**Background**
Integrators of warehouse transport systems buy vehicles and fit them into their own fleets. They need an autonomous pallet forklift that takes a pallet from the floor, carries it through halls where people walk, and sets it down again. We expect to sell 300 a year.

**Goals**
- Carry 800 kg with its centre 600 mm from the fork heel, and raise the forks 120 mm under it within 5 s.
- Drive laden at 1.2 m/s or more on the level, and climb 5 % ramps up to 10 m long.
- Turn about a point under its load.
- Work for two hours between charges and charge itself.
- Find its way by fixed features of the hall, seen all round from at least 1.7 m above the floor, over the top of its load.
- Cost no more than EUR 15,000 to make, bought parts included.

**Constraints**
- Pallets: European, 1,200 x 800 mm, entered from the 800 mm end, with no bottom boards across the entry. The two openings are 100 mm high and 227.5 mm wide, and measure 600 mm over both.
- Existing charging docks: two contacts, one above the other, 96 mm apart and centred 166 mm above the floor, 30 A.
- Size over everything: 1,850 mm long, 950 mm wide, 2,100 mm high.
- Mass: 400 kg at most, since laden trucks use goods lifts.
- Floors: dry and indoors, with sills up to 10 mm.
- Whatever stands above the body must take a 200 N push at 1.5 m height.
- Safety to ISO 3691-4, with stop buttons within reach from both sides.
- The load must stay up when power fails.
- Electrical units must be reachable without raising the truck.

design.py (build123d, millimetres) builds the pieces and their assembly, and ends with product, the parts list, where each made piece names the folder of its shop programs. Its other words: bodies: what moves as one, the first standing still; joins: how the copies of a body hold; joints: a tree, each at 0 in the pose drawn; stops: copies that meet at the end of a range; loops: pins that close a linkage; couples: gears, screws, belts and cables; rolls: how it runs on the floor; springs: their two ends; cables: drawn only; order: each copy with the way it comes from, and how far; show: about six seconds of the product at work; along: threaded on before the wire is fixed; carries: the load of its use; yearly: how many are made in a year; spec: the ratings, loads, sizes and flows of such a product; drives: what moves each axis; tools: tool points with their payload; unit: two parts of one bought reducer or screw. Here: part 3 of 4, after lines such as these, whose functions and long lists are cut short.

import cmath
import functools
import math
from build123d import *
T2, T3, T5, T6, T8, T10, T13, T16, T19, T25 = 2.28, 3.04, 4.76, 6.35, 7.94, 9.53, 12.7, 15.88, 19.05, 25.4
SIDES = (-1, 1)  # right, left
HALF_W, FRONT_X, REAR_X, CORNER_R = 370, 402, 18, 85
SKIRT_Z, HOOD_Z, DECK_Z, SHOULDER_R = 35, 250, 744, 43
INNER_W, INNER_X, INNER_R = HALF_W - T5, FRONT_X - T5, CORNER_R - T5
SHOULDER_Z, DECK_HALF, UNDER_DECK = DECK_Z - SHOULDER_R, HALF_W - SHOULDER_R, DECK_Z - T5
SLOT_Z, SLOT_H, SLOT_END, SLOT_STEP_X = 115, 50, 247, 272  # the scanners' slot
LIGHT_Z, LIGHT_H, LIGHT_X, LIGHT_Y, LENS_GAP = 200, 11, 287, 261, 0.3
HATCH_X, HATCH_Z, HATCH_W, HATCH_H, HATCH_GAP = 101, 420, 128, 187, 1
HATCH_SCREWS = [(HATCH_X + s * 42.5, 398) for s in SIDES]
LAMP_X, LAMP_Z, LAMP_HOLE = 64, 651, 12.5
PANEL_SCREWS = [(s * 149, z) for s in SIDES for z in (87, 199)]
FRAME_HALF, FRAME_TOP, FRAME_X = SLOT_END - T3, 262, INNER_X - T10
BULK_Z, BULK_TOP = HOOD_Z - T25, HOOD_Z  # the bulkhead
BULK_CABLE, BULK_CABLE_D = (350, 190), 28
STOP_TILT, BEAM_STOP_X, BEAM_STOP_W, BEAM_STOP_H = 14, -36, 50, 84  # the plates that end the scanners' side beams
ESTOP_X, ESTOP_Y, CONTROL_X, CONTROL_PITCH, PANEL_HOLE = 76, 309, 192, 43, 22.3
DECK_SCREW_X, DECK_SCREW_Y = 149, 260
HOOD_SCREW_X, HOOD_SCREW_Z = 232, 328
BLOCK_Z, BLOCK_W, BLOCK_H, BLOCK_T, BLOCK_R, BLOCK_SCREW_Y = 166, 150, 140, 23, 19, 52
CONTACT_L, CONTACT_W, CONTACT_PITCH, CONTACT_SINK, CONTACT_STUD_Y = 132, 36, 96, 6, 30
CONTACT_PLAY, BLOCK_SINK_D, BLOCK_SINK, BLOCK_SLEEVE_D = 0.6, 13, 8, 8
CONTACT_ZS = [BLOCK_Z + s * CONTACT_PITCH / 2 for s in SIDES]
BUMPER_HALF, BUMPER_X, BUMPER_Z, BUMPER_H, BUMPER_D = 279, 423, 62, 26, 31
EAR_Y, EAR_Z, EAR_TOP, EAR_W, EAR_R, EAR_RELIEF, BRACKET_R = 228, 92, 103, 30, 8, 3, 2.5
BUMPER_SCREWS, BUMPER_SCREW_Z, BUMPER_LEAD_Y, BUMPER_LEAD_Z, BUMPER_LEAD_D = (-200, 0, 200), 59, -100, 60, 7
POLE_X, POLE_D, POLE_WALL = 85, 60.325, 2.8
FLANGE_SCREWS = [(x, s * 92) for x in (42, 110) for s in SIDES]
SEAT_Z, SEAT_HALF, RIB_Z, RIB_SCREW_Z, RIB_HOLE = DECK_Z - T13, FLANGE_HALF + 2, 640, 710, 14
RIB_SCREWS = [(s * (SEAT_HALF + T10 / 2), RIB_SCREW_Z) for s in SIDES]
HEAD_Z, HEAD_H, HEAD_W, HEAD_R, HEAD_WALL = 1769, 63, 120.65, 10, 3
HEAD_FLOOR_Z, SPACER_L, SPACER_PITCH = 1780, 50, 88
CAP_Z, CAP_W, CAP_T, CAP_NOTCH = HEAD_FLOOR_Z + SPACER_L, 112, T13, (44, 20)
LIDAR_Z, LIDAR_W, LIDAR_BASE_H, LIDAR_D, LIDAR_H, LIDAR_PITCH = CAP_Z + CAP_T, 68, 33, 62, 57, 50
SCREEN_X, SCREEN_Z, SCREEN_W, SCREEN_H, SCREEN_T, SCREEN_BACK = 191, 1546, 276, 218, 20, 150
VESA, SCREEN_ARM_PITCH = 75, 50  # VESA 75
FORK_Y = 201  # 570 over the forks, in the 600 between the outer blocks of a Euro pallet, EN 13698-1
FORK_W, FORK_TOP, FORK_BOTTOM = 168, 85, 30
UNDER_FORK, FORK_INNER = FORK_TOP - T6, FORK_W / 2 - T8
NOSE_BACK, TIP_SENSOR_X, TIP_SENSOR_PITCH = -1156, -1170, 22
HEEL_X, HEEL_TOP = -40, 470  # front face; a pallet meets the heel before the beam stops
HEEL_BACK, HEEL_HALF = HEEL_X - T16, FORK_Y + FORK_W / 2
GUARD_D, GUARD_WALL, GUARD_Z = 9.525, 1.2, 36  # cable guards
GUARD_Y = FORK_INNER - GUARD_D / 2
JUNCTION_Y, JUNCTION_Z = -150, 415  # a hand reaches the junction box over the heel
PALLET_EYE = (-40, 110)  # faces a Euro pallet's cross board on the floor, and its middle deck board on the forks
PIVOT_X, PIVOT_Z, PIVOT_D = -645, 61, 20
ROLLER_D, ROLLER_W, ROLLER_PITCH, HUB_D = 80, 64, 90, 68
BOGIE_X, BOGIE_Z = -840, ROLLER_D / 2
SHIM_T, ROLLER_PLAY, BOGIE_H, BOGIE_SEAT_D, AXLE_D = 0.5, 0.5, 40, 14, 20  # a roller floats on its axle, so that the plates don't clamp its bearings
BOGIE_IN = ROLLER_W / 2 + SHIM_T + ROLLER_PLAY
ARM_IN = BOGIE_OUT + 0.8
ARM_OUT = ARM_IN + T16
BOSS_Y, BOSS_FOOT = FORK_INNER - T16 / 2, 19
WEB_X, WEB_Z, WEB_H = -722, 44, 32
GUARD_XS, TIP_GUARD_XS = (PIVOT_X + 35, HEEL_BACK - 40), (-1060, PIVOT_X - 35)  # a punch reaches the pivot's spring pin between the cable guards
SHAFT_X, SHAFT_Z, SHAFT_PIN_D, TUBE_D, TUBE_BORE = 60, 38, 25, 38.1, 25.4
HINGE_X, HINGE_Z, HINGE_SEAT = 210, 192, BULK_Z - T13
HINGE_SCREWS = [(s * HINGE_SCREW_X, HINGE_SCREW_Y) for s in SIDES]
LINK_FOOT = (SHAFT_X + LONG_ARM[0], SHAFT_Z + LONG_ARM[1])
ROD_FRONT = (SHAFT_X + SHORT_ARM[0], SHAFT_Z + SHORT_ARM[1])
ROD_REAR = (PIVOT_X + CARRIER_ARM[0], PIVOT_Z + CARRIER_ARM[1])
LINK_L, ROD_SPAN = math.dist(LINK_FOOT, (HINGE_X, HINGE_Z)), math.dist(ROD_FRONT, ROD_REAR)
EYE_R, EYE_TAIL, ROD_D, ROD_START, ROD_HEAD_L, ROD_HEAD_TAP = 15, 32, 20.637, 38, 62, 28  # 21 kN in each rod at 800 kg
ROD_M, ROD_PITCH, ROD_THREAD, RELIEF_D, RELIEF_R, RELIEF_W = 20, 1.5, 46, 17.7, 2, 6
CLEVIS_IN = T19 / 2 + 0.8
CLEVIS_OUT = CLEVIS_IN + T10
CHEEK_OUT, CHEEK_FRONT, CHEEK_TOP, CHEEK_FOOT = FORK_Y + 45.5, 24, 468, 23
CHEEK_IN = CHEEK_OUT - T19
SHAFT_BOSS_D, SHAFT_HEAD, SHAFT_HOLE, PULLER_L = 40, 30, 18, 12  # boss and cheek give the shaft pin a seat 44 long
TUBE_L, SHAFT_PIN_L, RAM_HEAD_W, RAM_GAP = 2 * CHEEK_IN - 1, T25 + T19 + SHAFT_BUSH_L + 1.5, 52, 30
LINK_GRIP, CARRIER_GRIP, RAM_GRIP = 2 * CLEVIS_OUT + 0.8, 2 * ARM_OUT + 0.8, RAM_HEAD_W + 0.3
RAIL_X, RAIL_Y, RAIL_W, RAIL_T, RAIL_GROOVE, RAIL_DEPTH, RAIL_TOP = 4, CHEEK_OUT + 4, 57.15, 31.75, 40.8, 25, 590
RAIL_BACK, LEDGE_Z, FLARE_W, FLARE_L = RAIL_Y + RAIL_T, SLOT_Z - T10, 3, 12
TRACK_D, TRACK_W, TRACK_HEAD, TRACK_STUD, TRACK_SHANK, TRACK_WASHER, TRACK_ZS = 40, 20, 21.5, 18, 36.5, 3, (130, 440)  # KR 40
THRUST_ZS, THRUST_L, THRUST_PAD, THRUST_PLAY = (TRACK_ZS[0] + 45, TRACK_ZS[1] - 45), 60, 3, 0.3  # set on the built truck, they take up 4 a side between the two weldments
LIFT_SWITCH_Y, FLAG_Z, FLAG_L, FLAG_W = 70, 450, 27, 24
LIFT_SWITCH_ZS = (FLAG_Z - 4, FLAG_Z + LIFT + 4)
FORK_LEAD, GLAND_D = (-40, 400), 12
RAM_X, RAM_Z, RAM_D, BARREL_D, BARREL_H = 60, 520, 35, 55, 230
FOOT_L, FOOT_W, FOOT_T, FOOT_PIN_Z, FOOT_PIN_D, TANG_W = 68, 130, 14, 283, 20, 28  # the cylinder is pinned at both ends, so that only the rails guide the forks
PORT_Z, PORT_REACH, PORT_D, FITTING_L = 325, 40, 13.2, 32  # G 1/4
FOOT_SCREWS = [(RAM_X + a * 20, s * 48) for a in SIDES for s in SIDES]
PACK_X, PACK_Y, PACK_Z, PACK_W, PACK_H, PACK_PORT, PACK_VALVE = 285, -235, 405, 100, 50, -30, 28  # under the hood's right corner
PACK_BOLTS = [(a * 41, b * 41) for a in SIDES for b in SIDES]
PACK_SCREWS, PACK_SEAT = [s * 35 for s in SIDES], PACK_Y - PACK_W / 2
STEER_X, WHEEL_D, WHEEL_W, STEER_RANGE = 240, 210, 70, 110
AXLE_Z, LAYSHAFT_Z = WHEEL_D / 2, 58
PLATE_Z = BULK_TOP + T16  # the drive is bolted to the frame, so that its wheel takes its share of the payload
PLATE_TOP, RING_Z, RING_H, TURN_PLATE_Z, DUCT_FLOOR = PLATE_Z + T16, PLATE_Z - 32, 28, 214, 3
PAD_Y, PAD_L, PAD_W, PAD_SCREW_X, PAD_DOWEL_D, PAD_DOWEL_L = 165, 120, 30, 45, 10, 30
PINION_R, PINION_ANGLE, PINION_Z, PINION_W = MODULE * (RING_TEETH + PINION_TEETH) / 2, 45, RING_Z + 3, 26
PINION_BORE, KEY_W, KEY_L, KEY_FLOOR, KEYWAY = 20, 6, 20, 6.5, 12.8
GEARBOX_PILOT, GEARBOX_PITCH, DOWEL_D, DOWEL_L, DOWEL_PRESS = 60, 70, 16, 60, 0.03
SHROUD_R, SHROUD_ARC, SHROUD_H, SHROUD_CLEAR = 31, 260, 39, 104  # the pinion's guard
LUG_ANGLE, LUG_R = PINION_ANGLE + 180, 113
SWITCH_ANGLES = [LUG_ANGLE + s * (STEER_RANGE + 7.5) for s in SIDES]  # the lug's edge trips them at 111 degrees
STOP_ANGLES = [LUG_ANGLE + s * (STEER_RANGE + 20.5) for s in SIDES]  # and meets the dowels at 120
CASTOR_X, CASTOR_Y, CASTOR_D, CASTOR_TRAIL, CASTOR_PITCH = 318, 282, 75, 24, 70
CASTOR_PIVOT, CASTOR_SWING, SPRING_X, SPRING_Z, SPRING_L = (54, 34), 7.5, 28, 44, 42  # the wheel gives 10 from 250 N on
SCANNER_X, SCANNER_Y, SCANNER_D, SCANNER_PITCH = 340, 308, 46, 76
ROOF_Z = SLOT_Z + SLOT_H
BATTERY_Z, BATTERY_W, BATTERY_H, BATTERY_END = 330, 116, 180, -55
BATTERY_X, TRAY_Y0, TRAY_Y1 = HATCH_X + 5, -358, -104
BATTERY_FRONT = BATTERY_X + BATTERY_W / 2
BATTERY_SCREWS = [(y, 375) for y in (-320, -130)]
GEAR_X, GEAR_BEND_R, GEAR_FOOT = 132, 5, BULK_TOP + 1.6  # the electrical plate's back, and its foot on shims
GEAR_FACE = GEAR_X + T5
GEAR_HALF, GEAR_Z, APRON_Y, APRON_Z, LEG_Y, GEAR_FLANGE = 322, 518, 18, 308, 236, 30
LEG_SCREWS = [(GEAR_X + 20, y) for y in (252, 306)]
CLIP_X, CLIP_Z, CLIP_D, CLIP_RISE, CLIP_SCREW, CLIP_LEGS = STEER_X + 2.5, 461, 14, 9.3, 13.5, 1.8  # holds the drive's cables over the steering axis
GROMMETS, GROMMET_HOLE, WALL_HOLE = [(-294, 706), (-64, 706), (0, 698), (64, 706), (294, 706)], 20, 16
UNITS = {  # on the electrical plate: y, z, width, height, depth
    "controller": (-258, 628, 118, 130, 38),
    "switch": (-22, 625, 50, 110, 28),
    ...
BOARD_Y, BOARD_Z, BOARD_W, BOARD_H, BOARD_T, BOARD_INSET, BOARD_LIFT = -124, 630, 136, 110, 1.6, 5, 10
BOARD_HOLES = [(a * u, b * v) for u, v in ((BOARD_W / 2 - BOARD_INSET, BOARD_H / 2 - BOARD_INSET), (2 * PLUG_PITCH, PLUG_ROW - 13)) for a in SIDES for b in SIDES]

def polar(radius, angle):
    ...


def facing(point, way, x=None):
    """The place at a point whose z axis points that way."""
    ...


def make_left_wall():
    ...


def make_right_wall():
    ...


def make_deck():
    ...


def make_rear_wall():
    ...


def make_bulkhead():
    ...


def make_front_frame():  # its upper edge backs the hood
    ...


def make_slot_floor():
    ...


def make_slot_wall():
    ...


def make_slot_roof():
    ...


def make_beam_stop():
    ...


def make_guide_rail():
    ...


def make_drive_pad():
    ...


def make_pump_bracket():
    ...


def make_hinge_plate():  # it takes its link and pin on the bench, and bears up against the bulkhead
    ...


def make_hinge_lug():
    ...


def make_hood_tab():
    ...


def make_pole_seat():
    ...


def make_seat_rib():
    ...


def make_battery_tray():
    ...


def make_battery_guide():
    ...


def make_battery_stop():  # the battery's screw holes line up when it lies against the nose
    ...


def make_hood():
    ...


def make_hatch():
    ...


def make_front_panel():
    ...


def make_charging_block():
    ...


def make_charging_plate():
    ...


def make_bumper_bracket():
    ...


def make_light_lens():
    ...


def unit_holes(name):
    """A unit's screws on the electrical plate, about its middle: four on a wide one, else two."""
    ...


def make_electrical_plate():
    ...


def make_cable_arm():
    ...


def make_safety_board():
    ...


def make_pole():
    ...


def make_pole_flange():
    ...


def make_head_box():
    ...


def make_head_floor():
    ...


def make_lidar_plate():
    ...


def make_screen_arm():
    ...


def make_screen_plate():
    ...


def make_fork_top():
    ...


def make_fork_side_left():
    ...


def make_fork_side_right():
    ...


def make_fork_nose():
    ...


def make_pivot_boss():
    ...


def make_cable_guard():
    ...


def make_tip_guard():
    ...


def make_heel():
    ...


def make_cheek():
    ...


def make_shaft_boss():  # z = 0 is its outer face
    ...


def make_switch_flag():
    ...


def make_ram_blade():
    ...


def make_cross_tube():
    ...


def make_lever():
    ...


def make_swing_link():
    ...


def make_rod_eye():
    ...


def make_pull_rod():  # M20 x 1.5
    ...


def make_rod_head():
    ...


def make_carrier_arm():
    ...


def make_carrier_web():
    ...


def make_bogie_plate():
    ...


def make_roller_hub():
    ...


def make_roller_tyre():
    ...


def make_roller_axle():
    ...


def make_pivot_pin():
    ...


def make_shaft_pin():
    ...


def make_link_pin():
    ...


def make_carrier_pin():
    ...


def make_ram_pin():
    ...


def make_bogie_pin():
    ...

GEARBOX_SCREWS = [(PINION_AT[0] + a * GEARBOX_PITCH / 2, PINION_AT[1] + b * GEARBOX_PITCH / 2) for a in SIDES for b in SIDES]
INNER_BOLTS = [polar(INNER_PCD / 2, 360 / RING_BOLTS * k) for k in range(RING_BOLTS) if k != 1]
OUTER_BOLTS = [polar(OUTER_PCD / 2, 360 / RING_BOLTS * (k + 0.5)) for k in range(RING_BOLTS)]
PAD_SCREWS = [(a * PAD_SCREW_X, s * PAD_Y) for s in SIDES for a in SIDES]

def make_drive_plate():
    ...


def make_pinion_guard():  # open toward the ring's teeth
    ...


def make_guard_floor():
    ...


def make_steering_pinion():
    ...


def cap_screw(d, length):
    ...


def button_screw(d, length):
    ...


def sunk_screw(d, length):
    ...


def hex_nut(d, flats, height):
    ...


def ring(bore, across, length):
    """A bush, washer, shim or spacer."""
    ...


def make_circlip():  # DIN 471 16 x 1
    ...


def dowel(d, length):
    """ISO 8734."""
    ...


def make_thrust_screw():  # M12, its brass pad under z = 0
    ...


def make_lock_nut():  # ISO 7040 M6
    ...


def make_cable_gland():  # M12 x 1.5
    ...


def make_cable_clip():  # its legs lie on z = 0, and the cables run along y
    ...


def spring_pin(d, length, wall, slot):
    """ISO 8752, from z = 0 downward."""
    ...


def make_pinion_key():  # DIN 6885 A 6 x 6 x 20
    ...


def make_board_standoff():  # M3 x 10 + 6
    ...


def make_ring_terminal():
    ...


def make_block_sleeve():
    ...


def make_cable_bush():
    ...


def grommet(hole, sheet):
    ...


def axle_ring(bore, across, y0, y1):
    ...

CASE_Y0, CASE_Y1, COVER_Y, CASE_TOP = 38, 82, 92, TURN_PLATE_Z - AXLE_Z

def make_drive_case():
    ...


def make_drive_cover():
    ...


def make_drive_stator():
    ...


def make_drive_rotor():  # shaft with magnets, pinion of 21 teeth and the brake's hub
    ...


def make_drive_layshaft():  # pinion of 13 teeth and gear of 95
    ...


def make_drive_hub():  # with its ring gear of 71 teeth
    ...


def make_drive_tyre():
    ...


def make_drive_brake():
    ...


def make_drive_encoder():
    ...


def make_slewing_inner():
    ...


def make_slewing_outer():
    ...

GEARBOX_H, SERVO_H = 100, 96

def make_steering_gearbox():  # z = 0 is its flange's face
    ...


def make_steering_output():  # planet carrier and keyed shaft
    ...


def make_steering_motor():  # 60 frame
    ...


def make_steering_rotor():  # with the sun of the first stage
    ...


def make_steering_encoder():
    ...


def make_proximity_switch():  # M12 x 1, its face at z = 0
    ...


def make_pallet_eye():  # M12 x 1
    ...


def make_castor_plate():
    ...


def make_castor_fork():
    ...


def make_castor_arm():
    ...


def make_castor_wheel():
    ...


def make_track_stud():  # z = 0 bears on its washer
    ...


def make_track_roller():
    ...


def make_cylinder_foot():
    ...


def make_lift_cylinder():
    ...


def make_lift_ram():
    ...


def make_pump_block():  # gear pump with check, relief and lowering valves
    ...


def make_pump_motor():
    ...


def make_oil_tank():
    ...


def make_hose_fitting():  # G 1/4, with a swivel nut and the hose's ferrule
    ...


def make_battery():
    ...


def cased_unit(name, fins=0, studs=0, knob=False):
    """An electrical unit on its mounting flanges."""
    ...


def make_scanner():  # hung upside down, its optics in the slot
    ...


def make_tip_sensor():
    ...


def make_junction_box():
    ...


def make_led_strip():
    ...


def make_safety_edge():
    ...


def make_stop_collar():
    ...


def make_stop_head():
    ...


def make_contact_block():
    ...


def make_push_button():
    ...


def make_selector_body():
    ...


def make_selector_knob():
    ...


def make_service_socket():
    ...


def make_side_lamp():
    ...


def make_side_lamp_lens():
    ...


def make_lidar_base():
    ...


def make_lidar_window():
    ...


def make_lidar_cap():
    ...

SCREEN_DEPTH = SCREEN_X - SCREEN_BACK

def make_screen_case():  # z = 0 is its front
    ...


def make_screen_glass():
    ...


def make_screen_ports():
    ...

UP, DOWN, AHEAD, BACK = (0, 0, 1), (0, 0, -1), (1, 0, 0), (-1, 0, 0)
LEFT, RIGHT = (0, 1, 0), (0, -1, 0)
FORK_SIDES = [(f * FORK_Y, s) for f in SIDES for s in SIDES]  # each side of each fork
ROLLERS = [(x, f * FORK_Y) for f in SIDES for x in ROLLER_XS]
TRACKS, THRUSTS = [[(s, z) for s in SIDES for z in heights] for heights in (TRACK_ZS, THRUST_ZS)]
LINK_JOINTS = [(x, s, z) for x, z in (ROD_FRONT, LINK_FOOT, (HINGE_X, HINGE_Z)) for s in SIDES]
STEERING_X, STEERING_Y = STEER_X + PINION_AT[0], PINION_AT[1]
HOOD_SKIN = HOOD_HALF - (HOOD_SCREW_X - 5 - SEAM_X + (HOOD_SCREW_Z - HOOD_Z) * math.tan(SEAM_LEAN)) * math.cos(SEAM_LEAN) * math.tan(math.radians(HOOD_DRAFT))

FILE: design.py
UNIT_SCREWS = [(name, y + u, z + v) for name, (y, z, *_) in UNITS.items() for u, v in unit_holes(name)]
SWITCH_FACE, SWITCH_X = RING_Z + 2, HEEL_X + FLAG_L + 2  # half the switches' range from lug and flag
HOSE_FOOT, HOSE_HEAD = (RAM_X + PORT_REACH, 0, PORT_Z), (PACK_X + PACK_PORT, PACK_Y + PACK_W / 2, PACK_Z)


def flipped(side, z):
    """A flat piece of the left side, turned over for the right."""
    return Pos(0, 0, z) * Rot(0 if side > 0 else 180, 0, 0)


def aimed(start, end, y):
    """A place in the side view whose x axis points from start to end."""
    return Pos(start[0], y, start[1]) * Rot(0, -math.degrees(math.atan2(end[1] - start[1], end[0] - start[0])), 0)


def on_plate(name):
    return facing((GEAR_FACE, *UNITS[name][:2]), AHEAD)


def copies(piece, places):
    return [place * piece for place in places]


if __name__ == "__main__":
    drive = Pos(STEER_X, 0, AXLE_Z)
    gearmotor = Pos(STEERING_X, STEERING_Y, PLATE_TOP)
    shroud = Pos(STEERING_X, STEERING_Y, PLATE_Z - SHROUD_H) * Rot(0, 0, PINION_ANGLE)
    clip = facing((CLIP_X, APRON_Y, CLIP_Z), RIGHT, BACK)
    pack = Pos(PACK_X, PACK_Y, PACK_Z)
    screen = facing((SCREEN_X, 0, SCREEN_Z), AHEAD)
    lidar = Pos(POLE_X, 0, LIDAR_Z)
    castors = [Pos(CASTOR_X, s * CASTOR_Y, 0) for s in SIDES]
    tracks = [facing((RAIL_X, s * (CHEEK_OUT + TRACK_WASHER), z), (0, s, 0)) for s, z in TRACKS]
    bosses = [facing((SHAFT_X, s * (CHEEK_OUT + T25), SHAFT_Z), (0, -s, 0)) for s in SIDES]
    hinges = [Pos(HINGE_X, s * FORK_Y, HINGE_SEAT) * Rot(0, 0, 90 - 90 * s) for s in SIDES]
    rods = [aimed(ROD_REAR, ROD_FRONT, s * FORK_Y) for s in SIDES]
    rollers = [facing((x, y - ROLLER_W / 2, BOGIE_Z), LEFT) for x, y in ROLLERS]
    bearings = [facing((x, y + s * ROLLER_W / 2, BOGIE_Z), (0, -s, 0)) for x, y in ROLLERS for s in SIDES]
    stops = [Pos(ESTOP_X, s * ESTOP_Y, DECK_Z) for s in SIDES]
    controls = [Pos(CONTROL_X, k * CONTROL_PITCH, DECK_Z) for k in range(-2, 3)]
    lamps = [facing((LAMP_X, s * HALF_W, LAMP_Z), (0, s, 0)) for s in SIDES]
    studs = [facing((FRONT_X, CONTACT_STUD_Y, z), BACK) for z in CONTACT_ZS]
    spacers = [Pos(POLE_X + a * SPACER_PITCH / 2, b * SPACER_PITCH / 2, HEAD_FLOOR_Z) for a in SIDES for b in SIDES]
    standoffs = [facing((GEAR_FACE, BOARD_Y + u, BOARD_Z + v), AHEAD) for u, v in BOARD_HOLES]
    switches = [Pos(STEER_X, 0, SWITCH_FACE) * Pos(*polar(LUG_R, a)) for a in SWITCH_ANGLES] + [facing((SWITCH_X, LIFT_SWITCH_Y, z), AHEAD) for z in LIFT_SWITCH_ZS]
    over = Rot(180, 0, 0)
    assembly = Compound(children=[
        Pos(0, 0, BULK_Z) * make_bulkhead(),  # Bulkhead-1
        Pos(0, 0, 0) * make_left_wall(),  # Left wall-1
        Pos(0, 0, 0) * make_right_wall(),  # Right wall-1
        Pos(0, 0, UNDER_DECK) * make_deck(),  # Deck-1
        Pos(REAR_X, 0, 0) * make_rear_wall(),  # Rear wall-1
        Pos(FRAME_X, 0, 0) * make_front_frame(),  # Front frame-1
        *copies(make_slot_floor(), [flipped(s, SLOT_Z - T10 / 2) for s in SIDES]),  # Slot floor
        *copies(make_slot_wall(), [flipped(s, SLOT_Z + SLOT_H / 2) for s in SIDES]),  # Slot wall
        *copies(make_slot_roof(), [flipped(s, ROOF_Z + T3 / 2) for s in SIDES]),  # Slot roof

        *copies(make_beam_stop(), [Pos(BEAM_STOP_X, s * (HALF_W - BEAM_STOP_W / 2), LEDGE_Z) * Rot(0, STOP_TILT, 0) * Pos(-T10 * math.sin(math.radians(STOP_TILT)), 0, 8) for s in SIDES]),  # Beam stop
        *copies(make_guide_rail(), [Pos(RAIL_X, s * RAIL_Y, LEDGE_Z) * Rot(0, 0, 90 - 90 * s) for s in SIDES]),  # Guide rail
        *copies(make_drive_pad(), [Pos(STEER_X, s * PAD_Y, BULK_TOP) for s in SIDES]),  # Drive pad
        Pos(0, PACK_SEAT, 0) * make_pump_bracket(),  # Pump bracket-1
        *copies(make_hinge_plate(), hinges),  # Hinge plate
        *copies(sunk_screw(10, 35), [place * Pos(x, y, T13 + T25 - 0.05) for place in hinges for x, y in HINGE_SCREWS]),  # Hinge screw
        *copies(make_hinge_lug(), [Pos(HINGE_X, y + s * (CLEVIS_IN + T10 / 2), HINGE_Z) for y, s in FORK_SIDES]),  # Hinge lug
        *copies(make_hood_tab(), [Pos(HOOD_SCREW_X, s * (INNER_W - T6 / 2), HOOD_SCREW_Z) for s in SIDES]),  # Hood tab
        Pos(0, 0, SEAT_Z) * make_pole_seat(),  # Pole seat-1
        *copies(make_seat_rib(), [Pos(0, y, 0) for y, _ in RIB_SCREWS]),  # Seat rib
        Pos(BATTERY_X, TRAY_Y1, BULK_TOP) * make_battery_tray(),  # Battery tray-1
        Pos(BATTERY_FRONT, 0, 0) * make_battery_guide(),  # Battery guide-1
        Pos(BATTERY_X, 0, 0) * make_battery_stop(),  # Battery stop-1

        Pos(HEEL_X, 0, 0) * make_heel(),  # Heel-1
        *copies(make_fork_top(), [Pos(0, s * FORK_Y, UNDER_FORK) for s in SIDES]),  # Fork top
        *copies(make_fork_side_left(), [Pos(0, s * FORK_Y, 0) for s in SIDES]),  # Fork side left
        *copies(make_fork_side_right(), [Pos(0, s * FORK_Y, 0) for s in SIDES]),  # Fork side right
        *copies(make_fork_nose(), [Pos(0, s * FORK_Y, UNDER_FORK) for s in SIDES]),  # Fork nose
        *copies(make_pivot_boss(), [Pos(PIVOT_X, y + s * BOSS_Y, PIVOT_Z) for y, s in FORK_SIDES]),  # Pivot boss
        *copies(make_cable_guard(), [Pos(GUARD_XS[0], s * (FORK_Y - GUARD_Y), GUARD_Z) for s in SIDES]),  # Cable guard
        *copies(make_tip_guard(), [Pos(TIP_GUARD_XS[0], s * (FORK_Y - GUARD_Y), GUARD_Z) for s in SIDES]),  # Tip guard
        *copies(make_cheek(), [Pos(0, s * (CHEEK_IN + T19 / 2), 0) for s in SIDES]),  # Cheek
        *copies(make_shaft_boss(), bosses),  # Shaft boss
        Pos(0, 0, 0) * make_ram_blade(),  # Ram blade-1
        Pos(HEEL_X, LIFT_SWITCH_Y, FLAG_Z) * make_switch_flag(),  # Switch flag-1
        *copies(make_track_stud(), tracks),  # Track stud
        *copies(make_track_roller(), tracks),  # Track roller
        *copies(ring(19, 34, TRACK_WASHER), [place * over for place in tracks]),  # Track washer
        *copies(hex_nut(TRACK_STUD, 27, 9), [place * Pos(0, 0, -TRACK_WASHER - T19) * over for place in tracks]),  # Track nut
        *copies(make_thrust_screw(), [facing((RAIL_X, s * (RAIL_Y + RAIL_DEPTH - THRUST_PLAY - THRUST_PAD), z), (0, -s, 0)) for s, z in THRUSTS]),  # Thrust screw
        *copies(hex_nut(12, 18, 6), [facing((RAIL_X, s * CHEEK_IN, z), (0, -s, 0)) for s, z in THRUSTS]),  # Thrust nut
        *copies(make_tip_sensor(), [Pos(TIP_SENSOR_X, s * FORK_Y, UNDER_FORK - T16) for s in SIDES]),  # Tip sensor
        *copies(sunk_screw(3, 30), [Pos(TIP_SENSOR_X, y + s * TIP_SENSOR_PITCH / 2, FORK_TOP - 0.04) for y, s in FORK_SIDES]),  # Tip screw
        facing((HEEL_BACK + 1, *PALLET_EYE), AHEAD) * make_pallet_eye(),  # Pallet eye-1
        facing((HEEL_X, JUNCTION_Y, JUNCTION_Z), AHEAD) * make_junction_box(),  # Junction box-1
        *copies(cap_screw(4, 12), [facing((HEEL_X + 3, JUNCTION_Y + s * 36, JUNCTION_Z), AHEAD) for s in SIDES]),  # Junction screw

        facing((SHAFT_X, 0.5 - CHEEK_IN, SHAFT_Z), LEFT) * make_cross_tube(),  # Cross tube-1
        *copies(make_lever(), [Pos(SHAFT_X, y + s * (CLEVIS_IN + T10 / 2), SHAFT_Z) for y, s in FORK_SIDES]),  # Lever
        *copies(ring(25, 28, 25), [facing((SHAFT_X, s * (CHEEK_IN - 0.5), SHAFT_Z), (0, -s, 0)) for s in SIDES]),  # Shaft bush
        *copies(make_shaft_pin(), bosses),  # Shaft pin
        *copies(spring_pin(6, 40, 1.2, 0.72), [Pos(SHAFT_X, s * (CHEEK_OUT + T25 - SHAFT_HOLE), SHAFT_Z + SHAFT_BOSS_D / 2) for s in SIDES]),  # Shaft spring pin
        *copies(make_swing_link(), [aimed(LINK_FOOT, (HINGE_X, HINGE_Z), s * FORK_Y) for s in SIDES]),  # Swing link
        *copies(ring(16, 18, 20), [facing((x, s * FORK_Y - 10, z), LEFT) for x, s, z in LINK_JOINTS]),  # Link bush
        *copies(make_link_pin(), [facing((x, s * (FORK_Y - CLEVIS_OUT), z), (0, s, 0)) for x, s, z in LINK_JOINTS]),  # Link pin
        *copies(make_circlip(), [facing((x, s * (FORK_Y - CLEVIS_OUT + LINK_GRIP + 0.05), z), (0, s, 0)) for x, s, z in LINK_JOINTS]),  # Link circlip
        *copies(make_rod_eye(), [rod * Pos(ROD_SPAN, 0, 0) for rod in rods]),  # Rod eye
        *copies(make_pull_rod(), [rod * facing((ROD_START, 0, 0), AHEAD) for rod in rods]),  # Pull rod
        *copies(make_rod_head(), rods),  # Rod head
        *copies(hex_nut(ROD_M, 30, 10), [rod * facing((ROD_HEAD_L, 0, 0), AHEAD, (0, 0, 1)) * Rot(0, 0, 30) for rod in rods]),  # Rod locknut
        *copies(ring(16, 18, 15), [facing((ROD_REAR[0], y + s * (ARM_IN - 0.8), ROD_REAR[1]), (0, -s, 0)) for y, s in FORK_SIDES]),  # Rod bush
        *copies(make_carrier_arm(), [Pos(PIVOT_X, y + s * (ARM_IN + T16 / 2), PIVOT_Z) for y, s in FORK_SIDES]),  # Carrier arm
        *copies(make_carrier_web(), [Pos(WEB_X, s * FORK_Y, WEB_Z) for s in SIDES]),  # Carrier web
        *copies(ring(20, 23, 15), [facing((PIVOT_X, y + s * ARM_OUT, PIVOT_Z), (0, -s, 0)) for y, s in FORK_SIDES]),  # Pivot bush
        *copies(ring(16, 18, 15), [facing((BOGIE_X, y + s * ARM_OUT, BOGIE_Z), (0, -s, 0)) for y, s in FORK_SIDES]),  # Bogie bush
        *copies(make_carrier_pin(), [facing((ROD_REAR[0], s * (FORK_Y + ARM_OUT), ROD_REAR[1]), (0, -s, 0)) for s in SIDES]),  # Carrier pin
        *copies(make_circlip(), [facing((ROD_REAR[0], s * (FORK_Y + ARM_OUT - CARRIER_GRIP - 0.05), ROD_REAR[1]), (0, -s, 0)) for s in SIDES]),  # Carrier circlip
        *copies(make_pivot_pin(), [facing((PIVOT_X, s * FORK_Y, PIVOT_Z), (0, s, 0)) for s in SIDES]),  # Pivot pin
        *copies(spring_pin(5, 40, 1, 0.6), [Pos(PIVOT_X, y + s * BOSS_Y, FORK_TOP - 2) for y, s in FORK_SIDES]),  # Pivot spring pin
        *copies(make_bogie_plate(), [Pos(BOGIE_X, y + s * (BOGIE_IN + T10 / 2), BOGIE_Z) for y, s in FORK_SIDES]),  # Bogie plate
        *copies(make_bogie_pin(), [facing((BOGIE_X, y + s * (ARM_OUT + 0.4), BOGIE_Z), (0, -s, 0)) for y, s in FORK_SIDES]),  # Bogie pin
        *copies(spring_pin(4, 30, 0.8, 0.48), [Pos(BOGIE_X, y + s * (BOGIE_IN + T10 / 2), BOGIE_Z + 15) for y, s in FORK_SIDES]),  # Bogie spring pin
        *copies(make_roller_axle(), [facing((x, y, BOGIE_Z), LEFT) for x, y in ROLLERS]),  # Roller axle
        *copies(spring_pin(4, 30, 0.8, 0.48), [Pos(x, y + s * (BOGIE_IN + T10 / 2), BOGIE_Z + 15) for x, y in ROLLERS for s in SIDES]),  # Axle spring pin
        *copies(make_roller_hub(), rollers),  # Roller hub
        *copies(make_roller_tyre(), rollers),  # Roller tyre
        *copies(ring(20, 28.6, 14), bearings),  # Roller bearing inner
        *copies(ring(28.7, 47, 14), bearings),  # Roller bearing outer
        *copies(ring(20, 28, SHIM_T), [place * over for place in bearings]),  # Roller shim

        Pos(RAM_X, 0, BULK_TOP) * make_cylinder_foot(),  # Cylinder foot-1
        Pos(RAM_X, 0, BULK_TOP) * make_lift_cylinder(),  # Lift cylinder-1
        Pos(RAM_X, 0, BULK_TOP) * make_lift_ram(),  # Lift ram-1
        *copies(cap_screw(10, 30), [Pos(x, y, BULK_TOP + FOOT_T) for x, y in FOOT_SCREWS]),  # Cylinder screw
        facing((RAM_X, RAM_HEAD_W / 2, RAM_Z), RIGHT) * make_ram_pin(),  # Ram pin-1
        facing((RAM_X, -RAM_HEAD_W / 2 - 0.35, RAM_Z), RIGHT) * make_circlip(),  # Ram circlip-1
        pack * make_pump_block(),  # Pump block-1
        pack * Pos(0, 0, PACK_H / 2) * make_pump_motor(),  # Pump motor-1
        pack * Pos(0, 0, -PACK_H / 2) * make_oil_tank(),  # Oil tank-1
        *copies(cap_screw(6, 16), [pack * facing((x, y, s * (PACK_H / 2 + 6)), (0, 0, s)) for s in SIDES for x, y in PACK_BOLTS]),  # Pack screw
        *copies(cap_screw(10, 25), [facing((PACK_X + x, PACK_SEAT - T10, PACK_Z), RIGHT) for x in PACK_SCREWS]),  # Pump screw
        *copies(make_hose_fitting(), [facing(HOSE_FOOT, AHEAD), facing(HOSE_HEAD, LEFT)]),  # Hose fitting

        Pos(STEER_X, 0, PLATE_Z) * make_drive_plate(),  # Drive plate-1
        shroud * make_pinion_guard(),  # Pinion guard-1
        shroud * make_guard_floor(),  # Guard floor-1
        *copies(dowel(PAD_DOWEL_D, PAD_DOWEL_L), [Pos(STEER_X, s * PAD_Y, BULK_TOP) for s in SIDES]),  # Pad dowel
        *copies(cap_screw(10, 30), [Pos(STEER_X + x, y, PLATE_TOP) for x, y in PAD_SCREWS]),  # Pad screw
        *copies(dowel(DOWEL_D, DOWEL_L), [Pos(STEER_X, 0, PLATE_TOP + 3 - DOWEL_L) * Pos(*polar(LUG_R, a)) for a in STOP_ANGLES]),  # Stop dowel
        Pos(STEER_X, 0, RING_Z) * make_slewing_inner(),  # Slewing inner-1
        Pos(STEER_X, 0, RING_Z) * make_slewing_outer(),  # Slewing outer-1
        *copies(cap_screw(8, 30), [Pos(STEER_X + x, y, PLATE_TOP) for x, y in INNER_BOLTS]),  # Inner bolt
        *copies(cap_screw(8, 30), [Pos(STEER_X + x, y, RING_Z + RING_H - 9) for x, y in OUTER_BOLTS]),  # Outer bolt
        gearmotor * make_steering_gearbox(),  # Steering gearbox-1
        gearmotor * make_steering_output(),  # Steering output-1
        gearmotor * Pos(0, 0, GEARBOX_H) * make_steering_motor(),  # Steering motor-1
        gearmotor * Pos(0, 0, GEARBOX_H) * make_steering_rotor(),  # Steering rotor-1
        gearmotor * Pos(0, 0, GEARBOX_H + SERVO_H) * make_steering_encoder(),  # Steering encoder-1
        *copies(cap_screw(6, 20), [Pos(STEER_X + x, y, PLATE_TOP + 10) for x, y in GEARBOX_SCREWS]),  # Gearbox screw
        Pos(STEERING_X, STEERING_Y, PINION_Z) * make_steering_pinion(),  # Steering pinion-1
        facing((STEERING_X + KEY_FLOOR, STEERING_Y, PINION_Z + PINION_W / 2), AHEAD, UP) * make_pinion_key(),  # Pinion key-1
        Pos(STEERING_X, STEERING_Y, PINION_Z) * over * ring(6.4, 25, 1.5),  # Pinion washer-1
        Pos(STEERING_X, STEERING_Y, PINION_Z - 1.5) * over * cap_screw(6, 16),  # Pinion screw-1
        *copies(make_proximity_switch(), switches),  # Proximity switch
        *copies(hex_nut(12, 17, 4), [place * Pos(0, 0, z) for place, z in zip(switches, [PLATE_TOP - SWITCH_FACE] * 2 + [REAR_X + T5 - SWITCH_X] * 2)] + [facing((HEEL_X, *PALLET_EYE), AHEAD)]),  # Sensor nut
        drive * make_drive_case(),  # Drive case-1
        drive * make_drive_cover(),  # Drive cover-1
        drive * make_drive_stator(),  # Drive stator-1
        drive * make_drive_rotor(),  # Drive rotor-1
        drive * Pos(0, 0, LAYSHAFT_Z) * make_drive_layshaft(),  # Drive layshaft-1
        drive * make_drive_hub(),  # Drive hub-1
        drive * make_drive_tyre(),  # Drive tyre-1
        drive * make_drive_brake(),  # Drive brake-1
        drive * make_drive_encoder(),  # Drive encoder-1
        drive * axle_ring(132, 151.9, 33.2, CASE_Y0),  # Drive seal-1
        *copies(axle_ring(110, 139.9, 0, 16), [drive * Pos(0, y, 0) for y in (-10, -34)]),  # Wheel bearing
        *copies(axle_ring(17, 35, 0, 10), [drive * Pos(0, y, z) for y, z in ((-108, 0), (-4, 0), (44, LAYSHAFT_Z))]),  # Motor bearing
        drive * Pos(0, CASE_Y1, LAYSHAFT_Z) * axle_ring(12, 28, 0, 8),  # Layshaft bearing-1
        *copies(make_castor_plate(), castors),  # Castor plate
        *copies(make_castor_fork(), castors),  # Castor fork
        *copies(make_castor_arm(), castors),  # Castor arm
        *copies(ring(15, 24, SPRING_L), [place * Pos(SPRING_X, 0, SPRING_Z) for place in castors]),  # Castor spring
        *copies(make_castor_wheel(), [place * Pos(-CASTOR_TRAIL, 0, CASTOR_D / 2) for place in castors]),  # Castor wheel
        *copies(cap_screw(8, 14), [place * Pos(a * CASTOR_PITCH / 2, b * CASTOR_PITCH / 2, LEDGE_Z - 6) * over for place in castors for a in SIDES for b in SIDES]),  # Castor screw

        Pos(BATTERY_X, 0, HATCH_Z) * make_battery(),  # Battery-1
        *copies(cap_screw(6, 12), [facing((BATTERY_FRONT + T3, y, z), AHEAD) for y, z in BATTERY_SCREWS]),  # Battery screw
        facing((HATCH_X, -INNER_W, HATCH_Z), RIGHT) * make_hatch(),  # Hatch-1
        *copies(sunk_screw(5, 12), [facing((x, 0.05 - HALF_W, z), RIGHT) for x, z in HATCH_SCREWS]),  # Hatch screw
        Pos(GEAR_X, 0, 0) * make_electrical_plate(),  # Electrical plate-1
        *copies(sunk_screw(4, 10), [Pos(DECK_SCREW_X, s * DECK_SCREW_Y, DECK_Z - 0.05) for s in SIDES]),  # Deck screw
        *copies(cap_screw(5, 12), [facing((GEAR_FACE, y, z), AHEAD) for y, z in RIB_SCREWS]),  # Rib screw
        *copies(ring(6.4, 12, GEAR_FOOT - BULK_TOP), [Pos(x, y, BULK_TOP) for x, y in LEG_SCREWS]),  # Leg shim
        *copies(cap_screw(6, 16), [Pos(x, y, GEAR_FOOT + T5) for x, y in LEG_SCREWS]),  # Leg screw
        Pos(CLIP_X, APRON_Y, CLIP_Z) * make_cable_arm(),  # Cable arm-1
        clip * make_cable_clip(),  # Cable clip-1
        clip * Pos(CLIP_SCREW, 0, CLIP_LEGS) * cap_screw(5, 8),  # Clip screw-1
        facing((REAR_X + T5, *FORK_LEAD), AHEAD) * make_cable_gland(),  # Cable gland-1
        *copies(make_cable_bush(), [Pos(BULK_CABLE[0], s * BULK_CABLE[1], BULK_TOP) for s in SIDES]),  # Cable bush
        *copies(grommet(GROMMET_HOLE, T5), [facing((GEAR_FACE, y, z), AHEAD) for y, z in GROMMETS]),  # Grommet
        *copies(grommet(WALL_HOLE, T5), [facing((POLE_X + POLE_D / 2, 0, SCREEN_Z), AHEAD), facing((FRONT_X, BUMPER_LEAD_Y, BUMPER_LEAD_Z), AHEAD)]),  # Wall grommet
        on_plate("controller") * cased_unit("controller", fins=9),  # Navigation controller-1
        on_plate("switch") * cased_unit("switch"),  # Network switch-1
        on_plate("radio") * cased_unit("radio"),  # Radio-1
        on_plate("converter") * cased_unit("converter", fins=5),  # Converter-1
        on_plate("steering drive") * cased_unit("steering drive", fins=6),  # Steering drive-1
        on_plate("traction drive") * cased_unit("traction drive", fins=8),  # Traction drive-1
        on_plate("isolator") * cased_unit("isolator", studs=2, knob=True),  # Isolator-1
        on_plate("fuse") * cased_unit("fuse", studs=2),  # Fuse-1
        on_plate("main contactor") * cased_unit("main contactor", studs=2),  # Main contactor-1
        on_plate("charge contactor") * cased_unit("charge contactor", studs=2),  # Charge contactor-1
        on_plate("safety controller") * cased_unit("safety controller"),  # Safety controller-1
        on_plate("branch fuses") * cased_unit("branch fuses", studs=2),  # Branch fuses-1
        on_plate("precharge") * cased_unit("precharge", fins=3),  # Precharge unit-1
        on_plate("charge diode") * cased_unit("charge diode", studs=2),  # Charge diode-1
        on_plate("negative bar") * cased_unit("negative bar", studs=4),  # Negative bar-1
        on_plate("sounder") * cased_unit("sounder", fins=5),  # Sounder-1
        *copies(cap_screw(4, 8), [facing((GEAR_FACE + 3, y, z), AHEAD) for _, y, z in UNIT_SCREWS]),  # Unit screw
        *copies(make_board_standoff(), standoffs),  # Board standoff
        facing((GEAR_FACE + BOARD_LIFT, BOARD_Y, BOARD_Z), AHEAD) * make_safety_board(),  # Safety board-1
        *copies(cap_screw(3, 6), [place * Pos(0, 0, BOARD_LIFT + BOARD_T) for place in standoffs]),  # Board screw
        *copies(make_scanner(), [Pos(SCANNER_X, s * SCANNER_Y, ROOF_Z + T3) for s in SIDES]),  # Scanner
        *copies(cap_screw(3, 6), [Pos(SCANNER_X + a * SCANNER_PITCH / 2, s * SCANNER_Y, ROOF_Z + T3 + 3) for s in SIDES for a in SIDES]),  # Scanner screw
        *copies(make_light_lens(), [flipped(s, LIGHT_Z + LIGHT_H / 2) for s in SIDES]),  # Light lens
        *copies(make_led_strip(), [flipped(s, LIGHT_Z + LIGHT_H / 2) for s in SIDES]),  # LED strip
        *copies(make_stop_collar(), stops),  # Stop collar
        *copies(make_stop_head(), stops),  # Stop head
        *copies(make_contact_block(), stops),  # Stop contacts
        *copies(make_push_button(), controls[:2]),  # Push button
        controls[2] * make_selector_body(),  # Selector-1
        controls[2] * make_selector_knob(),  # Selector knob-1
        *copies(make_service_socket(), controls[3:]),  # Service socket
        *copies(hex_nut(22, 26, 5), [place * Pos(0, 0, -T5) * over for place in stops + controls]),  # Panel nut
        *copies(make_side_lamp(), lamps),  # Side lamp
        *copies(make_side_lamp_lens(), lamps),  # Side lamp lens
        *copies(hex_nut(12, 18, 6), [place * Pos(0, 0, -T5) * over for place in lamps]),  # Lamp nut

        Pos(POLE_X, 0, DECK_Z) * make_pole(),  # Pole-1
        Pos(0, 0, SEAT_Z) * make_pole_flange(),  # Pole flange-1
        *copies(sunk_screw(6, 25), [Pos(x, y, DECK_Z - 0.03) for x, y in FLANGE_SCREWS]),  # Flange screw
        Pos(POLE_X, 0, HEAD_Z) * make_head_box(),  # Head box-1
        Pos(POLE_X, 0, HEAD_FLOOR_Z) * make_head_floor(),  # Head floor-1
        *copies(make_screen_arm(), [Pos(POLE_X, 0, SCREEN_Z + s * SCREEN_ARM_PITCH / 2) for s in SIDES]),  # Screen arm
        screen * Pos(0, 0, -SCREEN_DEPTH) * make_screen_plate(),  # Screen plate-1
        screen * make_screen_case(),  # Screen-1
        screen * make_screen_glass(),  # Screen glass-1
        screen * make_screen_ports(),  # Screen ports-1
        *copies(cap_screw(4, 12), [screen * Pos(a * VESA / 2, b * VESA / 2, -SCREEN_DEPTH - T5) * over for a in SIDES for b in SIDES]),  # Screen screw
        *copies(ring(5.3, 10, SPACER_L), spacers),  # Lidar spacer
        *copies(cap_screw(5, 65), [place * Pos(0, 0, -T5) * over for place in spacers]),  # Spacer screw
        Pos(POLE_X, 0, CAP_Z) * make_lidar_plate(),  # Lidar plate-1
        lidar * make_lidar_base(),  # Lidar-1
        lidar * make_lidar_window(),  # Lidar window-1
        lidar * make_lidar_cap(),  # Lidar cap-1
        *copies(cap_screw(4, 20), [lidar * Pos(a * LIDAR_PITCH / 2, b * LIDAR_PITCH / 2, -CAP_T) * over for a in SIDES for b in SIDES]),  # Lidar screw

        Pos(INNER_X, 0, 0) * make_front_panel(),  # Front panel-1
        *copies(button_screw(6, 12), [facing((FRONT_X, y, z), AHEAD) for y, z in PANEL_SCREWS]),  # Panel screw
        facing((FRONT_X, 0, BLOCK_Z), AHEAD) * make_charging_block(),  # Charging block-1
        *copies(make_block_sleeve(), [facing((FRONT_X, s * BLOCK_SCREW_Y, BLOCK_Z), AHEAD) for s in SIDES]),  # Block sleeve
        *copies(cap_screw(6, 30), [facing((FRONT_X + BLOCK_T - BLOCK_SINK + 1, s * BLOCK_SCREW_Y, BLOCK_Z), AHEAD) for s in SIDES]),  # Block screw
        *copies(make_lock_nut(), [facing((INNER_X, s * BLOCK_SCREW_Y, BLOCK_Z), BACK) for s in SIDES]),  # Block nut
        *copies(make_charging_plate(), [facing((FRONT_X + BLOCK_T - CONTACT_SINK, 0, z), AHEAD) for z in CONTACT_ZS]),  # Charging plate
        *copies(sunk_screw(6, 35), [place * over * Pos(0, 0, BLOCK_T - CONTACT_SINK + T6 - 0.03) for place in studs]),  # Contact stud
        *copies(hex_nut(6, 10, 5.2), studs),  # Stud nut
        *copies(make_ring_terminal(), [place * Pos(0, 0, 5.2) for place in studs]),  # Ring terminal
        *copies(hex_nut(6, 10, 3.2), [place * Pos(0, 0, 6.4) for place in studs]),  # Terminal nut
        Pos(FRONT_X, 0, 0) * make_bumper_bracket(),  # Bumper bracket-1
        Pos(BUMPER_X, 0, BUMPER_Z) * make_safety_edge(),  # Safety edge-1
        *copies(cap_screw(5, 10), [facing((BUMPER_X - T2, y, BUMPER_SCREW_Z), BACK) for y in BUMPER_SCREWS]),  # Edge screw
        *copies(button_screw(8, 16), [facing((FRONT_X + T2, s * EAR_Y, EAR_Z), AHEAD) for s in SIDES]),  # Bumper screw
        Pos(0, 0, 0) * make_hood(),  # Hood-1
        *copies(ring(5.3, 6.5, HOOD_SKIN - INNER_W), [facing((HOOD_SCREW_X, s * INNER_W, HOOD_SCREW_Z), (0, s, 0)) for s in SIDES]),  # Hood sleeve

        *copies(button_screw(5, 10), [facing((HOOD_SCREW_X, s * HOOD_SKIN, HOOD_SCREW_Z), (0, s, 0)) for s in SIDES]),  # Hood screw
    ])


# ---------------------------------------------------------------- The product
def each(name, *numbers):
    """Copies of one piece by number; a single number n stands for 1 to n."""
    return [f"{name}-{n}" for n in (range(1, numbers[0] + 1) if len(numbers) == 1 else numbers)]


def one(*names):
    return [f"{name}-1" for name in names]


def made(name, material, finish, **more):
    return {name: {"folder": name.lower().replace(" ", "_"), "material": material, "finish": finish, **more}}


def family(material, finish, *names):
    return {key: entry for name in names for key, entry in made(name, material, finish).items()}


def bought(what, material, finish, grams, *threads):
    return {"bought": what, "material": material, "finish": finish, "grams": grams, **({"threads": list(threads)} if threads else {})}


PITCH = {3: 0.5, 4: 0.7, 5: 0.8, 6: 1, 8: 1.25, 10: 1.5, 12: 1.75}


def thread(male, d, start, way, length, pitch=None):
    return {"male": male, "d": d, "pitch": pitch or PITCH[d], "from": list(start), "to": [a + length * w for a, w in zip(start, way)]}


def bush(bore, across, length, grams):
    return bought(f"wrapped composite bush {bore} x {across} x {length}", "mild steel strip with sintered bronze and PTFE lining", "tin-plated steel", grams)


def fine_nut(what, d, pitch, height, grams):
    return bought(what, "steel", "zinc steel", grams, thread(False, d, (0, 0, 0), UP, height, pitch))


S235, S355, GREY, BLACK = "mild steel S235", "structural steel S355", "#3a3a3c paint", "#1c1c1e paint"
DRIVE = "horizontal AGV drive wheel 210 x 70 polyurethane: 48 V 1 kW servo motor with encoder, two-stage gearbox 24.7:1, spring brake 24 V 8 N m with hand release"
STEERING = "servo motor 48 V 400 W 3000 rpm with multi-turn absolute encoder and two-stage planetary gearbox 100:1, 50 N m, 80 N m peak"
SLEWING = "four-point slewing bearing 80 x 205 x 32, sealed, inner ring with a 90 spigot, outer ring toothed m 2.5 z 80"
CYLINDER = "single-acting hydraulic cylinder, 35 mm ram x 120, clevis foot, fork head, hose-burst valve, 180 bar"
CASTOR = "sprung heavy-duty swivel castor, top plate 88 x 88, 75 x 38 polyurethane, 250 N preload, 10 mm travel, 250 kg"
TRACK = "stud-type track roller KR 40 PP X, cylindrical outer ring"
ESTOP = "emergency stop mushroom 40 mm with tall chrome collar, M22, twist release, 2 NC contacts"
SELECTOR = "mode switch with a round knurled knob, M22, off, manual or automatic"
LAMP = "LED side marker spotlight 24 V 3 W, M12 stem"
LIDAR = "360 degree navigation lidar 24 V 5 W, Ethernet"
SCREEN = "12 inch touch screen 24 V 12 W, Ethernet, VESA 75"
CIRCLIP = bought("shaft circlip DIN 471 16 x 1, groove 15.2 x 1.1", "spring steel", "blackened spring steel", 0.76)
SPRING_PIN = bought("slotted spring pin ISO 8752 4 x 30, heavy duty, 11.24 kN", "spring steel", "oiled spring steel", 1.8)
SCREWS = {  # screws and nuts on the linkage and the drive are set with threadlocker
    "ISO4762 M3x6": ["Board screw", "Scanner screw"], "ISO4762 M5x8": ["Clip screw"], "ISO4762 M4x8": ["Unit screw"], "ISO4762 M4x12": ["Junction screw", "Screen screw"],
    "ISO4762 M4x20": ["Lidar screw"], "ISO4762 M5x10": ["Edge screw"], "ISO4762 M5x12": ["Rib screw"], "ISO4762 M5x65": ["Spacer screw"],
    "ISO4762 M6x12": ["Battery screw"], "ISO4762 M6x16": ["Pinion screw", "Pack screw", "Leg screw"], "ISO4762 M6x20": ["Gearbox screw"], "ISO4762 M8x14": ["Castor screw"],
    "ISO4762 M8x30": ["Inner bolt", "Outer bolt"], "ISO4762 M10x25": ["Pump screw"], "ISO4762 M10x30": ["Cylinder screw", "Pad screw"], "ISO10642 M10x35": ["Hinge screw"],
    "ISO7380 M5x10": ["Hood screw"], "ISO4032 M6": ["Stud nut"], "ISO4035 M6": ["Terminal nut"], "ISO4035 M12": ["Lamp nut", "Thrust nut"],
    "ISO7040 M6": ["Block nut"], "ISO7089 M6": ["Leg shim"],
}
BLACK_SCREWS = {
    "ISO10642 M3x30": "Tip screw", "ISO10642 M4x10": "Deck screw", "ISO10642 M5x12": "Hatch screw", "ISO10642 M6x25": "Flange screw",
    "ISO7380 M6x12": "Panel screw", "ISO7380 M8x16": "Bumper screw", "ISO4762 M6x30": "Block screw",
}

PIECES = {
    **family(S235, GREY, "Bulkhead", "Left wall", "Right wall", "Deck", "Front frame", "Slot floor", "Slot wall", "Slot roof", "Beam stop", "Hinge lug", "Hood tab",
             "Pole seat", "Seat rib", "Battery tray", "Battery guide", "Hatch", "Front panel", "Pole", "Pole flange", "Head box", "Head floor", "Screen arm", "Screen plate", "Cable guard",
             "Pinion guard", "Guard floor", "Tip guard", "Drive pad", "Pump bracket", "Hinge plate", "Battery stop", "Switch flag"),
    **made("Rear wall", S235, GREY, threads=[thread(False, 12, (0, LIFT_SWITCH_Y, z), AHEAD, T5, 1) for z in LIFT_SWITCH_ZS] + [thread(False, GLAND_D, (0, *FORK_LEAD), AHEAD, T5, 1.5)]),
    **made("Drive plate", S355, GREY, threads=[thread(False, 12, (*polar(LUG_R, a), 0), UP, T16, 1) for a in SWITCH_ANGLES]),
    **made("Heel", S355, GREY, threads=[thread(False, 12, (0, *PALLET_EYE), BACK, T16, 1)]),
    **family(S355, GREY, "Guide rail", "Fork top", "Fork side left", "Fork side right", "Fork nose", "Pivot boss", "Cheek", "Shaft boss", "Ram blade"),
    **family(S355, BLACK, "Cross tube", "Lever", "Swing link", "Rod eye", "Carrier arm", "Carrier web", "Bogie plate", "Bumper bracket"),
    **made("Pull rod", S355, BLACK, threads=[thread(True, ROD_M, (0, 0, 0), UP, ROD_THREAD, ROD_PITCH)]),
    **made("Rod head", S355, BLACK, threads=[thread(False, ROD_M, (ROD_HEAD_L, 0, 0), BACK, ROD_HEAD_TAP, ROD_PITCH)]),
    **family("steel C45", "steel", "Roller axle", "Bogie pin", "Steering pinion"),
    **family("alloy steel 42CrMo4", "steel", "Pivot pin", "Shaft pin", "Link pin", "Carrier pin", "Ram pin"),  # bought quenched and tempered
    **family(S235, "zinc steel", "Electrical plate", "Cable arm"),
    **made("Roller hub", S355, "steel"),
    **made("Roller tyre", "TPU", "#f2f0ea plastic"),
    **made("Hood", "ABS", "#ff8a00 paint"),
    **made("Charging block", "phenolic laminate", "#242426 plastic"),
    **made("Charging plate", "brass C260", "#f5a21e brass"),
    **made("Light lens", "acrylic", "#19e619 plastic"),
    **made("Lidar plate", "aluminium 6061-T6", GREY),
    **made("Safety board", "FR4", "green"),
    **{name: {"bought": size} for size, names in SCREWS.items() for name in names},
    **{name: {"bought": size, "finish": "blackened steel"} for size, name in BLACK_SCREWS.items()},
    "Contact stud": {"bought": "ISO10642 M6x35", "material": "brass", "finish": "brass"},
    "Roller bearing inner": {"bought": "BEARING 6204"},
    "Roller bearing outer": {"bought": "BEARING 6204"},
    "Roller shim": bought("shim ring 20 x 28 x 0.5, steel, DIN 988", "steel", "steel", 1.2),
    "Shaft bush": bush(25, 28, 25, 24), "Pivot bush": bush(20, 23, 15, 11),
    "Link bush": bush(16, 18, 20, 8), "Rod bush": bush(16, 18, 15, 6), "Bogie bush": bush(16, 18, 15, 6),
    "Link circlip": CIRCLIP, "Carrier circlip": CIRCLIP, "Ram circlip": CIRCLIP,
    "Axle spring pin": SPRING_PIN, "Bogie spring pin": SPRING_PIN,
    "Pivot spring pin": bought("slotted spring pin ISO 8752 5 x 40, heavy duty, 17.54 kN", "spring steel", "oiled spring steel", 3.7),
    "Shaft spring pin": bought("slotted spring pin ISO 8752 6 x 40, heavy duty, 26.04 kN", "spring steel", "oiled spring steel", 5.3),
    "Stop dowel": bought("hardened dowel pin 16 m6 x 60, steel, ISO 8734", "steel", "steel", 94),
    "Pad dowel": bought("hardened dowel pin 10 m6 x 30, steel, ISO 8734", "steel", "steel", 18),
    "Pinion washer": bought("large or penny washer M6, 25 x 1.5, zinc steel", "steel", "zinc steel", 5.4),
    "Pinion key": bought("parallel key DIN6885 A 6 x 6 x 20, steel C45", "steel", "steel", 5.3),
    "Lidar spacer": bought("round spacer M5 x 50, bore 5.3, outside 10, aluminium", "aluminium", "aluminium", 7.6),
    "Board standoff": bought("male-female hexagon standoff M3 x 10 + 6, 5.5 across flats, brass", "brass", "brass", 2.23, thread(True, 3, (0, 0, -0.75), DOWN, 5.25), thread(False, 3, (0, 0, BOARD_LIFT), DOWN, 6)),
    "Ring terminal": bought("tubular cable lug, crimped, for 16 mm2 and an M6 stud", "copper", "tin", 4),
    "Grommet": bought("push-in rubber cable grommet with a tapered lip, hole 20, bore 15, sheet 5", "rubber", "black rubber", 2),
    "Wall grommet": bought("push-in rubber cable grommet with a tapered lip, hole 16, bore 11, sheet 5", "rubber", "black rubber", 2),
    "Cable gland": bought("brass cable gland M12 x 1.5, cable 3 to 6.5 mm, IP68", "brass", "nickel", 15, thread(True, GLAND_D, (0, 0, 0), DOWN, 6, 1.5)),
    "Cable bush": bought("push-in insulating cable bush with a collar, hole 28, bore 24, 28 long", "rubber EPDM", "black rubber", 7),
    "Cable clip": bought("rubber-lined steel loop clamp for a 14 mm bundle and an M5 screw", "steel", "zinc steel", 8),
    "Block sleeve": bought("flanged compression limiter sleeve for M6, 6.4 x 7.9 x 15, flange 12.5 x 1, steel", "steel", "blackened steel", 2.7),
    "Hood sleeve": bought("compression limiter for M5, 5.3 x 6.5 x 3.8, steel", "steel", "zinc steel", 0.33),
    "Track stud": bought(TRACK, "steel", "steel", 125, thread(True, TRACK_STUD, (0, 0, -TRACK_SHANK), UP, 19, 1.5)),
    "Track roller": bought(TRACK, "steel", "steel", 120),
    "Track washer": bought("washer M18, 19 x 34 x 3, 200 HV", "steel", "zinc steel", 14.7),
    "Track nut": fine_nut("thin nut M18 x 1.5", TRACK_STUD, 1.5, 9, 27),
    "Thrust screw": bought("set screw with brass tip M12 x 63, socket 6", "steel", "blackened steel", 44, thread(True, 12, (0, 0, 0), UP, THRUST_L)),
    "Rod locknut": fine_nut("thin nut M20 x 1.5", ROD_M, ROD_PITCH, 10, 36),
    "Sensor nut": fine_nut("sensor nut M12 x 1", 12, 1, 4, 4),
    "Panel nut": fine_nut("panel nut M22 x 1.5", 22, 1.5, 5, 8),
    "Castor plate": bought(CASTOR, "steel", "zinc steel", 480), "Castor fork": bought(CASTOR, "steel", "zinc steel", 420), "Castor arm": bought(CASTOR, "steel", "zinc steel", 280),
    "Castor spring": bought(CASTOR, "spring steel", "blackened steel", 57), "Castor wheel": bought(CASTOR, "polyurethane on steel", "#303030 plastic", 620),
    "Cylinder foot": bought(CYLINDER, "steel", BLACK, 1150),
    "Lift cylinder": bought(CYLINDER, "steel", BLACK, 1950, thread(False, PORT_D, (PORT_REACH, 0, PORT_Z - BULK_TOP), BACK, 12, 1.337)),
    "Lift ram": bought(CYLINDER, "steel, hard chromed", "chrome", 1800),
    "Pump block": bought("hydraulic manifold with gear pump 0.8 cm3, check valve, relief valve 120 bar and lowering valve 24 V 12 W with flow regulator", "aluminium", "aluminium", 2100,
                         thread(False, PORT_D, (PACK_PORT, PACK_W / 2, 0), RIGHT, 12, 1.337),
                         *[thread(False, 10, (x, -PACK_W / 2, 0), LEFT, 20) for x in PACK_SCREWS],
                         *[thread(False, 6, (x, y, s * PACK_H / 2), (0, 0, -s), 12) for x, y in PACK_BOLTS for s in SIDES]),
    "Pump motor": bought("DC pump motor 48 V 800 W 3300 rpm with its start contactor, coil 24 V", "steel", BLACK, 4600),
    "Oil tank": bought("oil reservoir 0.6 l with filler and breather", "HDPE", "#e8e4d4 plastic", 1100),
    "Hose fitting": bought("straight hydraulic hose fitting DN6 with swivel nut, G 1/4, 400 bar", "steel", "zinc steel", 60, thread(True, PORT_D, (0, 0, 0), DOWN, 10, 1.337)),
    "Drive case": bought(DRIVE, "cast iron", "#4a4f55 paint", 15500, *[thread(False, 8, (x, y, RING_Z - AXLE_Z), DOWN, 14) for x, y in OUTER_BOLTS]),
    "Drive cover": bought(DRIVE, "cast iron", "#4a4f55 paint", 1550), "Drive stator": bought(DRIVE, "electrical steel and copper", "copper", 3100),
    "Drive rotor": bought(DRIVE, "steel", "steel", 2100), "Drive layshaft": bought(DRIVE, "steel", "steel", 1050), "Drive hub": bought(DRIVE, "steel", "steel", 3950),
    "Drive tyre": bought(DRIVE, "polyurethane", "#8c2a1c plastic", 1000), "Drive brake": bought(DRIVE, "steel", "zinc steel", 2000),
    "Drive encoder": bought(DRIVE, "aluminium", "black plastic", 150), "Drive seal": bought(DRIVE, "rubber NBR", "black rubber", 40),
    "Wheel bearing": bought(DRIVE, "steel", "steel", 500), "Motor bearing": bought(DRIVE, "steel", "steel", 39), "Layshaft bearing": bought(DRIVE, "steel", "steel", 22),
    "Slewing inner": bought(SLEWING, "steel", "steel", 2480, *[thread(False, 8, (x, y, PLATE_Z - RING_Z), DOWN, 20) for x, y in INNER_BOLTS]),
    "Slewing outer": bought(SLEWING, "steel", "blackened steel", 3050),
    "Steering gearbox": bought(STEERING, "steel", "steel", 1900), "Steering motor": bought(STEERING, "aluminium", BLACK, 1050),
    "Steering output": bought(STEERING, "steel", "steel", 900, thread(False, 6, (0, 0, PINION_Z + 0.5 - PLATE_TOP), UP, 18)),
    "Steering rotor": bought(STEERING, "steel", "steel", 450), "Steering encoder": bought(STEERING, "aluminium", "black plastic", 120),
    "Proximity switch": bought("inductive proximity switch M12, 4 mm, 24 V NPN", "brass", "nickel", 30, thread(True, 12, (0, 0, 0), UP, 50, 1)),
    "Pallet eye": bought("diffuse photoelectric sensor M12, 24 V NPN", "brass", "nickel", 18, thread(True, 12, (0, 0, 0), UP, 27, 1)),
    "Tip sensor": bought("diffuse photoelectric sensor 24 V NPN, 300 mm, M8 socket", "PBT", "black plastic", 12, *[thread(False, 3, (0, s * TIP_SENSOR_PITCH / 2, 0), DOWN, 11) for s in SIDES]),
    "Junction box": bought("sensor junction box, 4 x M8, 24 V", "PBT", "black plastic", 60),
    "Battery": bought("LiFePO4 battery 51.2 V 30 Ah in a steel case, with handle, charging socket, BMS protection board, thermistor and CAN, 150 A peak", "steel", "#23405e paint", 15000,
                      *[thread(False, 5, (x - BATTERY_X, -INNER_W, z - HATCH_Z), LEFT, 12) for x, z in HATCH_SCREWS],
                      *[thread(False, 6, (BATTERY_W / 2, y, z - HATCH_Z), BACK, 12) for y, z in BATTERY_SCREWS]),
    "Navigation controller": bought("AGV navigation controller 24 V 15 W, CAN, Ethernet, RS-485", "aluminium", "#2b2f36 paint", 750),
    "Network switch": bought("Ethernet switch, 10 ports, passive PoE on 3, 24 V 5 W", "steel", "#35506e paint", 220),
    "Radio": bought("Wi-Fi client 24 V 3 W", "ABS", "light grey plastic", 120),
    "Converter": bought("DC/DC converter 48 V to 24 V, 240 W, fused input", "aluminium", "aluminium", 420),
    "Steering drive": bought("servo drive 48 V 15 A, 40 A peak, 24 V logic supply, CAN, encoder output, safe torque off", "aluminium", BLACK, 520),
    "Traction drive": bought("servo drive 48 V 30 A, 80 A peak, 24 V logic supply, CAN, encoder output, safe torque off", "aluminium", BLACK, 900),
    "Isolator": bought("battery isolator switch 60 V 150 A", "PA6", "red plastic", 190),
    "Fuse": bought("fuse 80 V 100 A in its holder", "PA6", "black plastic", 80),
    "Main contactor": bought("DC contactor 48 V 100 A with mirror contact, coil 24 V", "PA6", "black plastic", 400),
    "Charge contactor": bought("DC contactor 48 V 100 A with mirror contact, coil 24 V", "PA6", "black plastic", 400),
    "Safety controller": bought("safety controller 24 V 8 W, PL e: pulse-tested stop inputs, 8.2 kohm edge input, scanner inputs, speed monitor, 8 safe outputs, Ethernet", "PC", "#e6c619 plastic", 480),
    "Branch fuses": bought("fuse box 80 V, two buses: 60, 25 and 40 A; 40, 10 and 5 A", "PA6", "black plastic", 260),
    "Precharge unit": bought("precharge unit 80 V: relay with coil 24 V, resistor 22 ohm 50 W", "aluminium", "aluminium", 110),
    "Charge diode": bought("blocking diode module 80 V 60 A, MOSFET, 1 W", "aluminium", "aluminium", 70),
    "Negative bar": bought("bus bar 150 A, 4 studs", "PA6", "black plastic", 110),
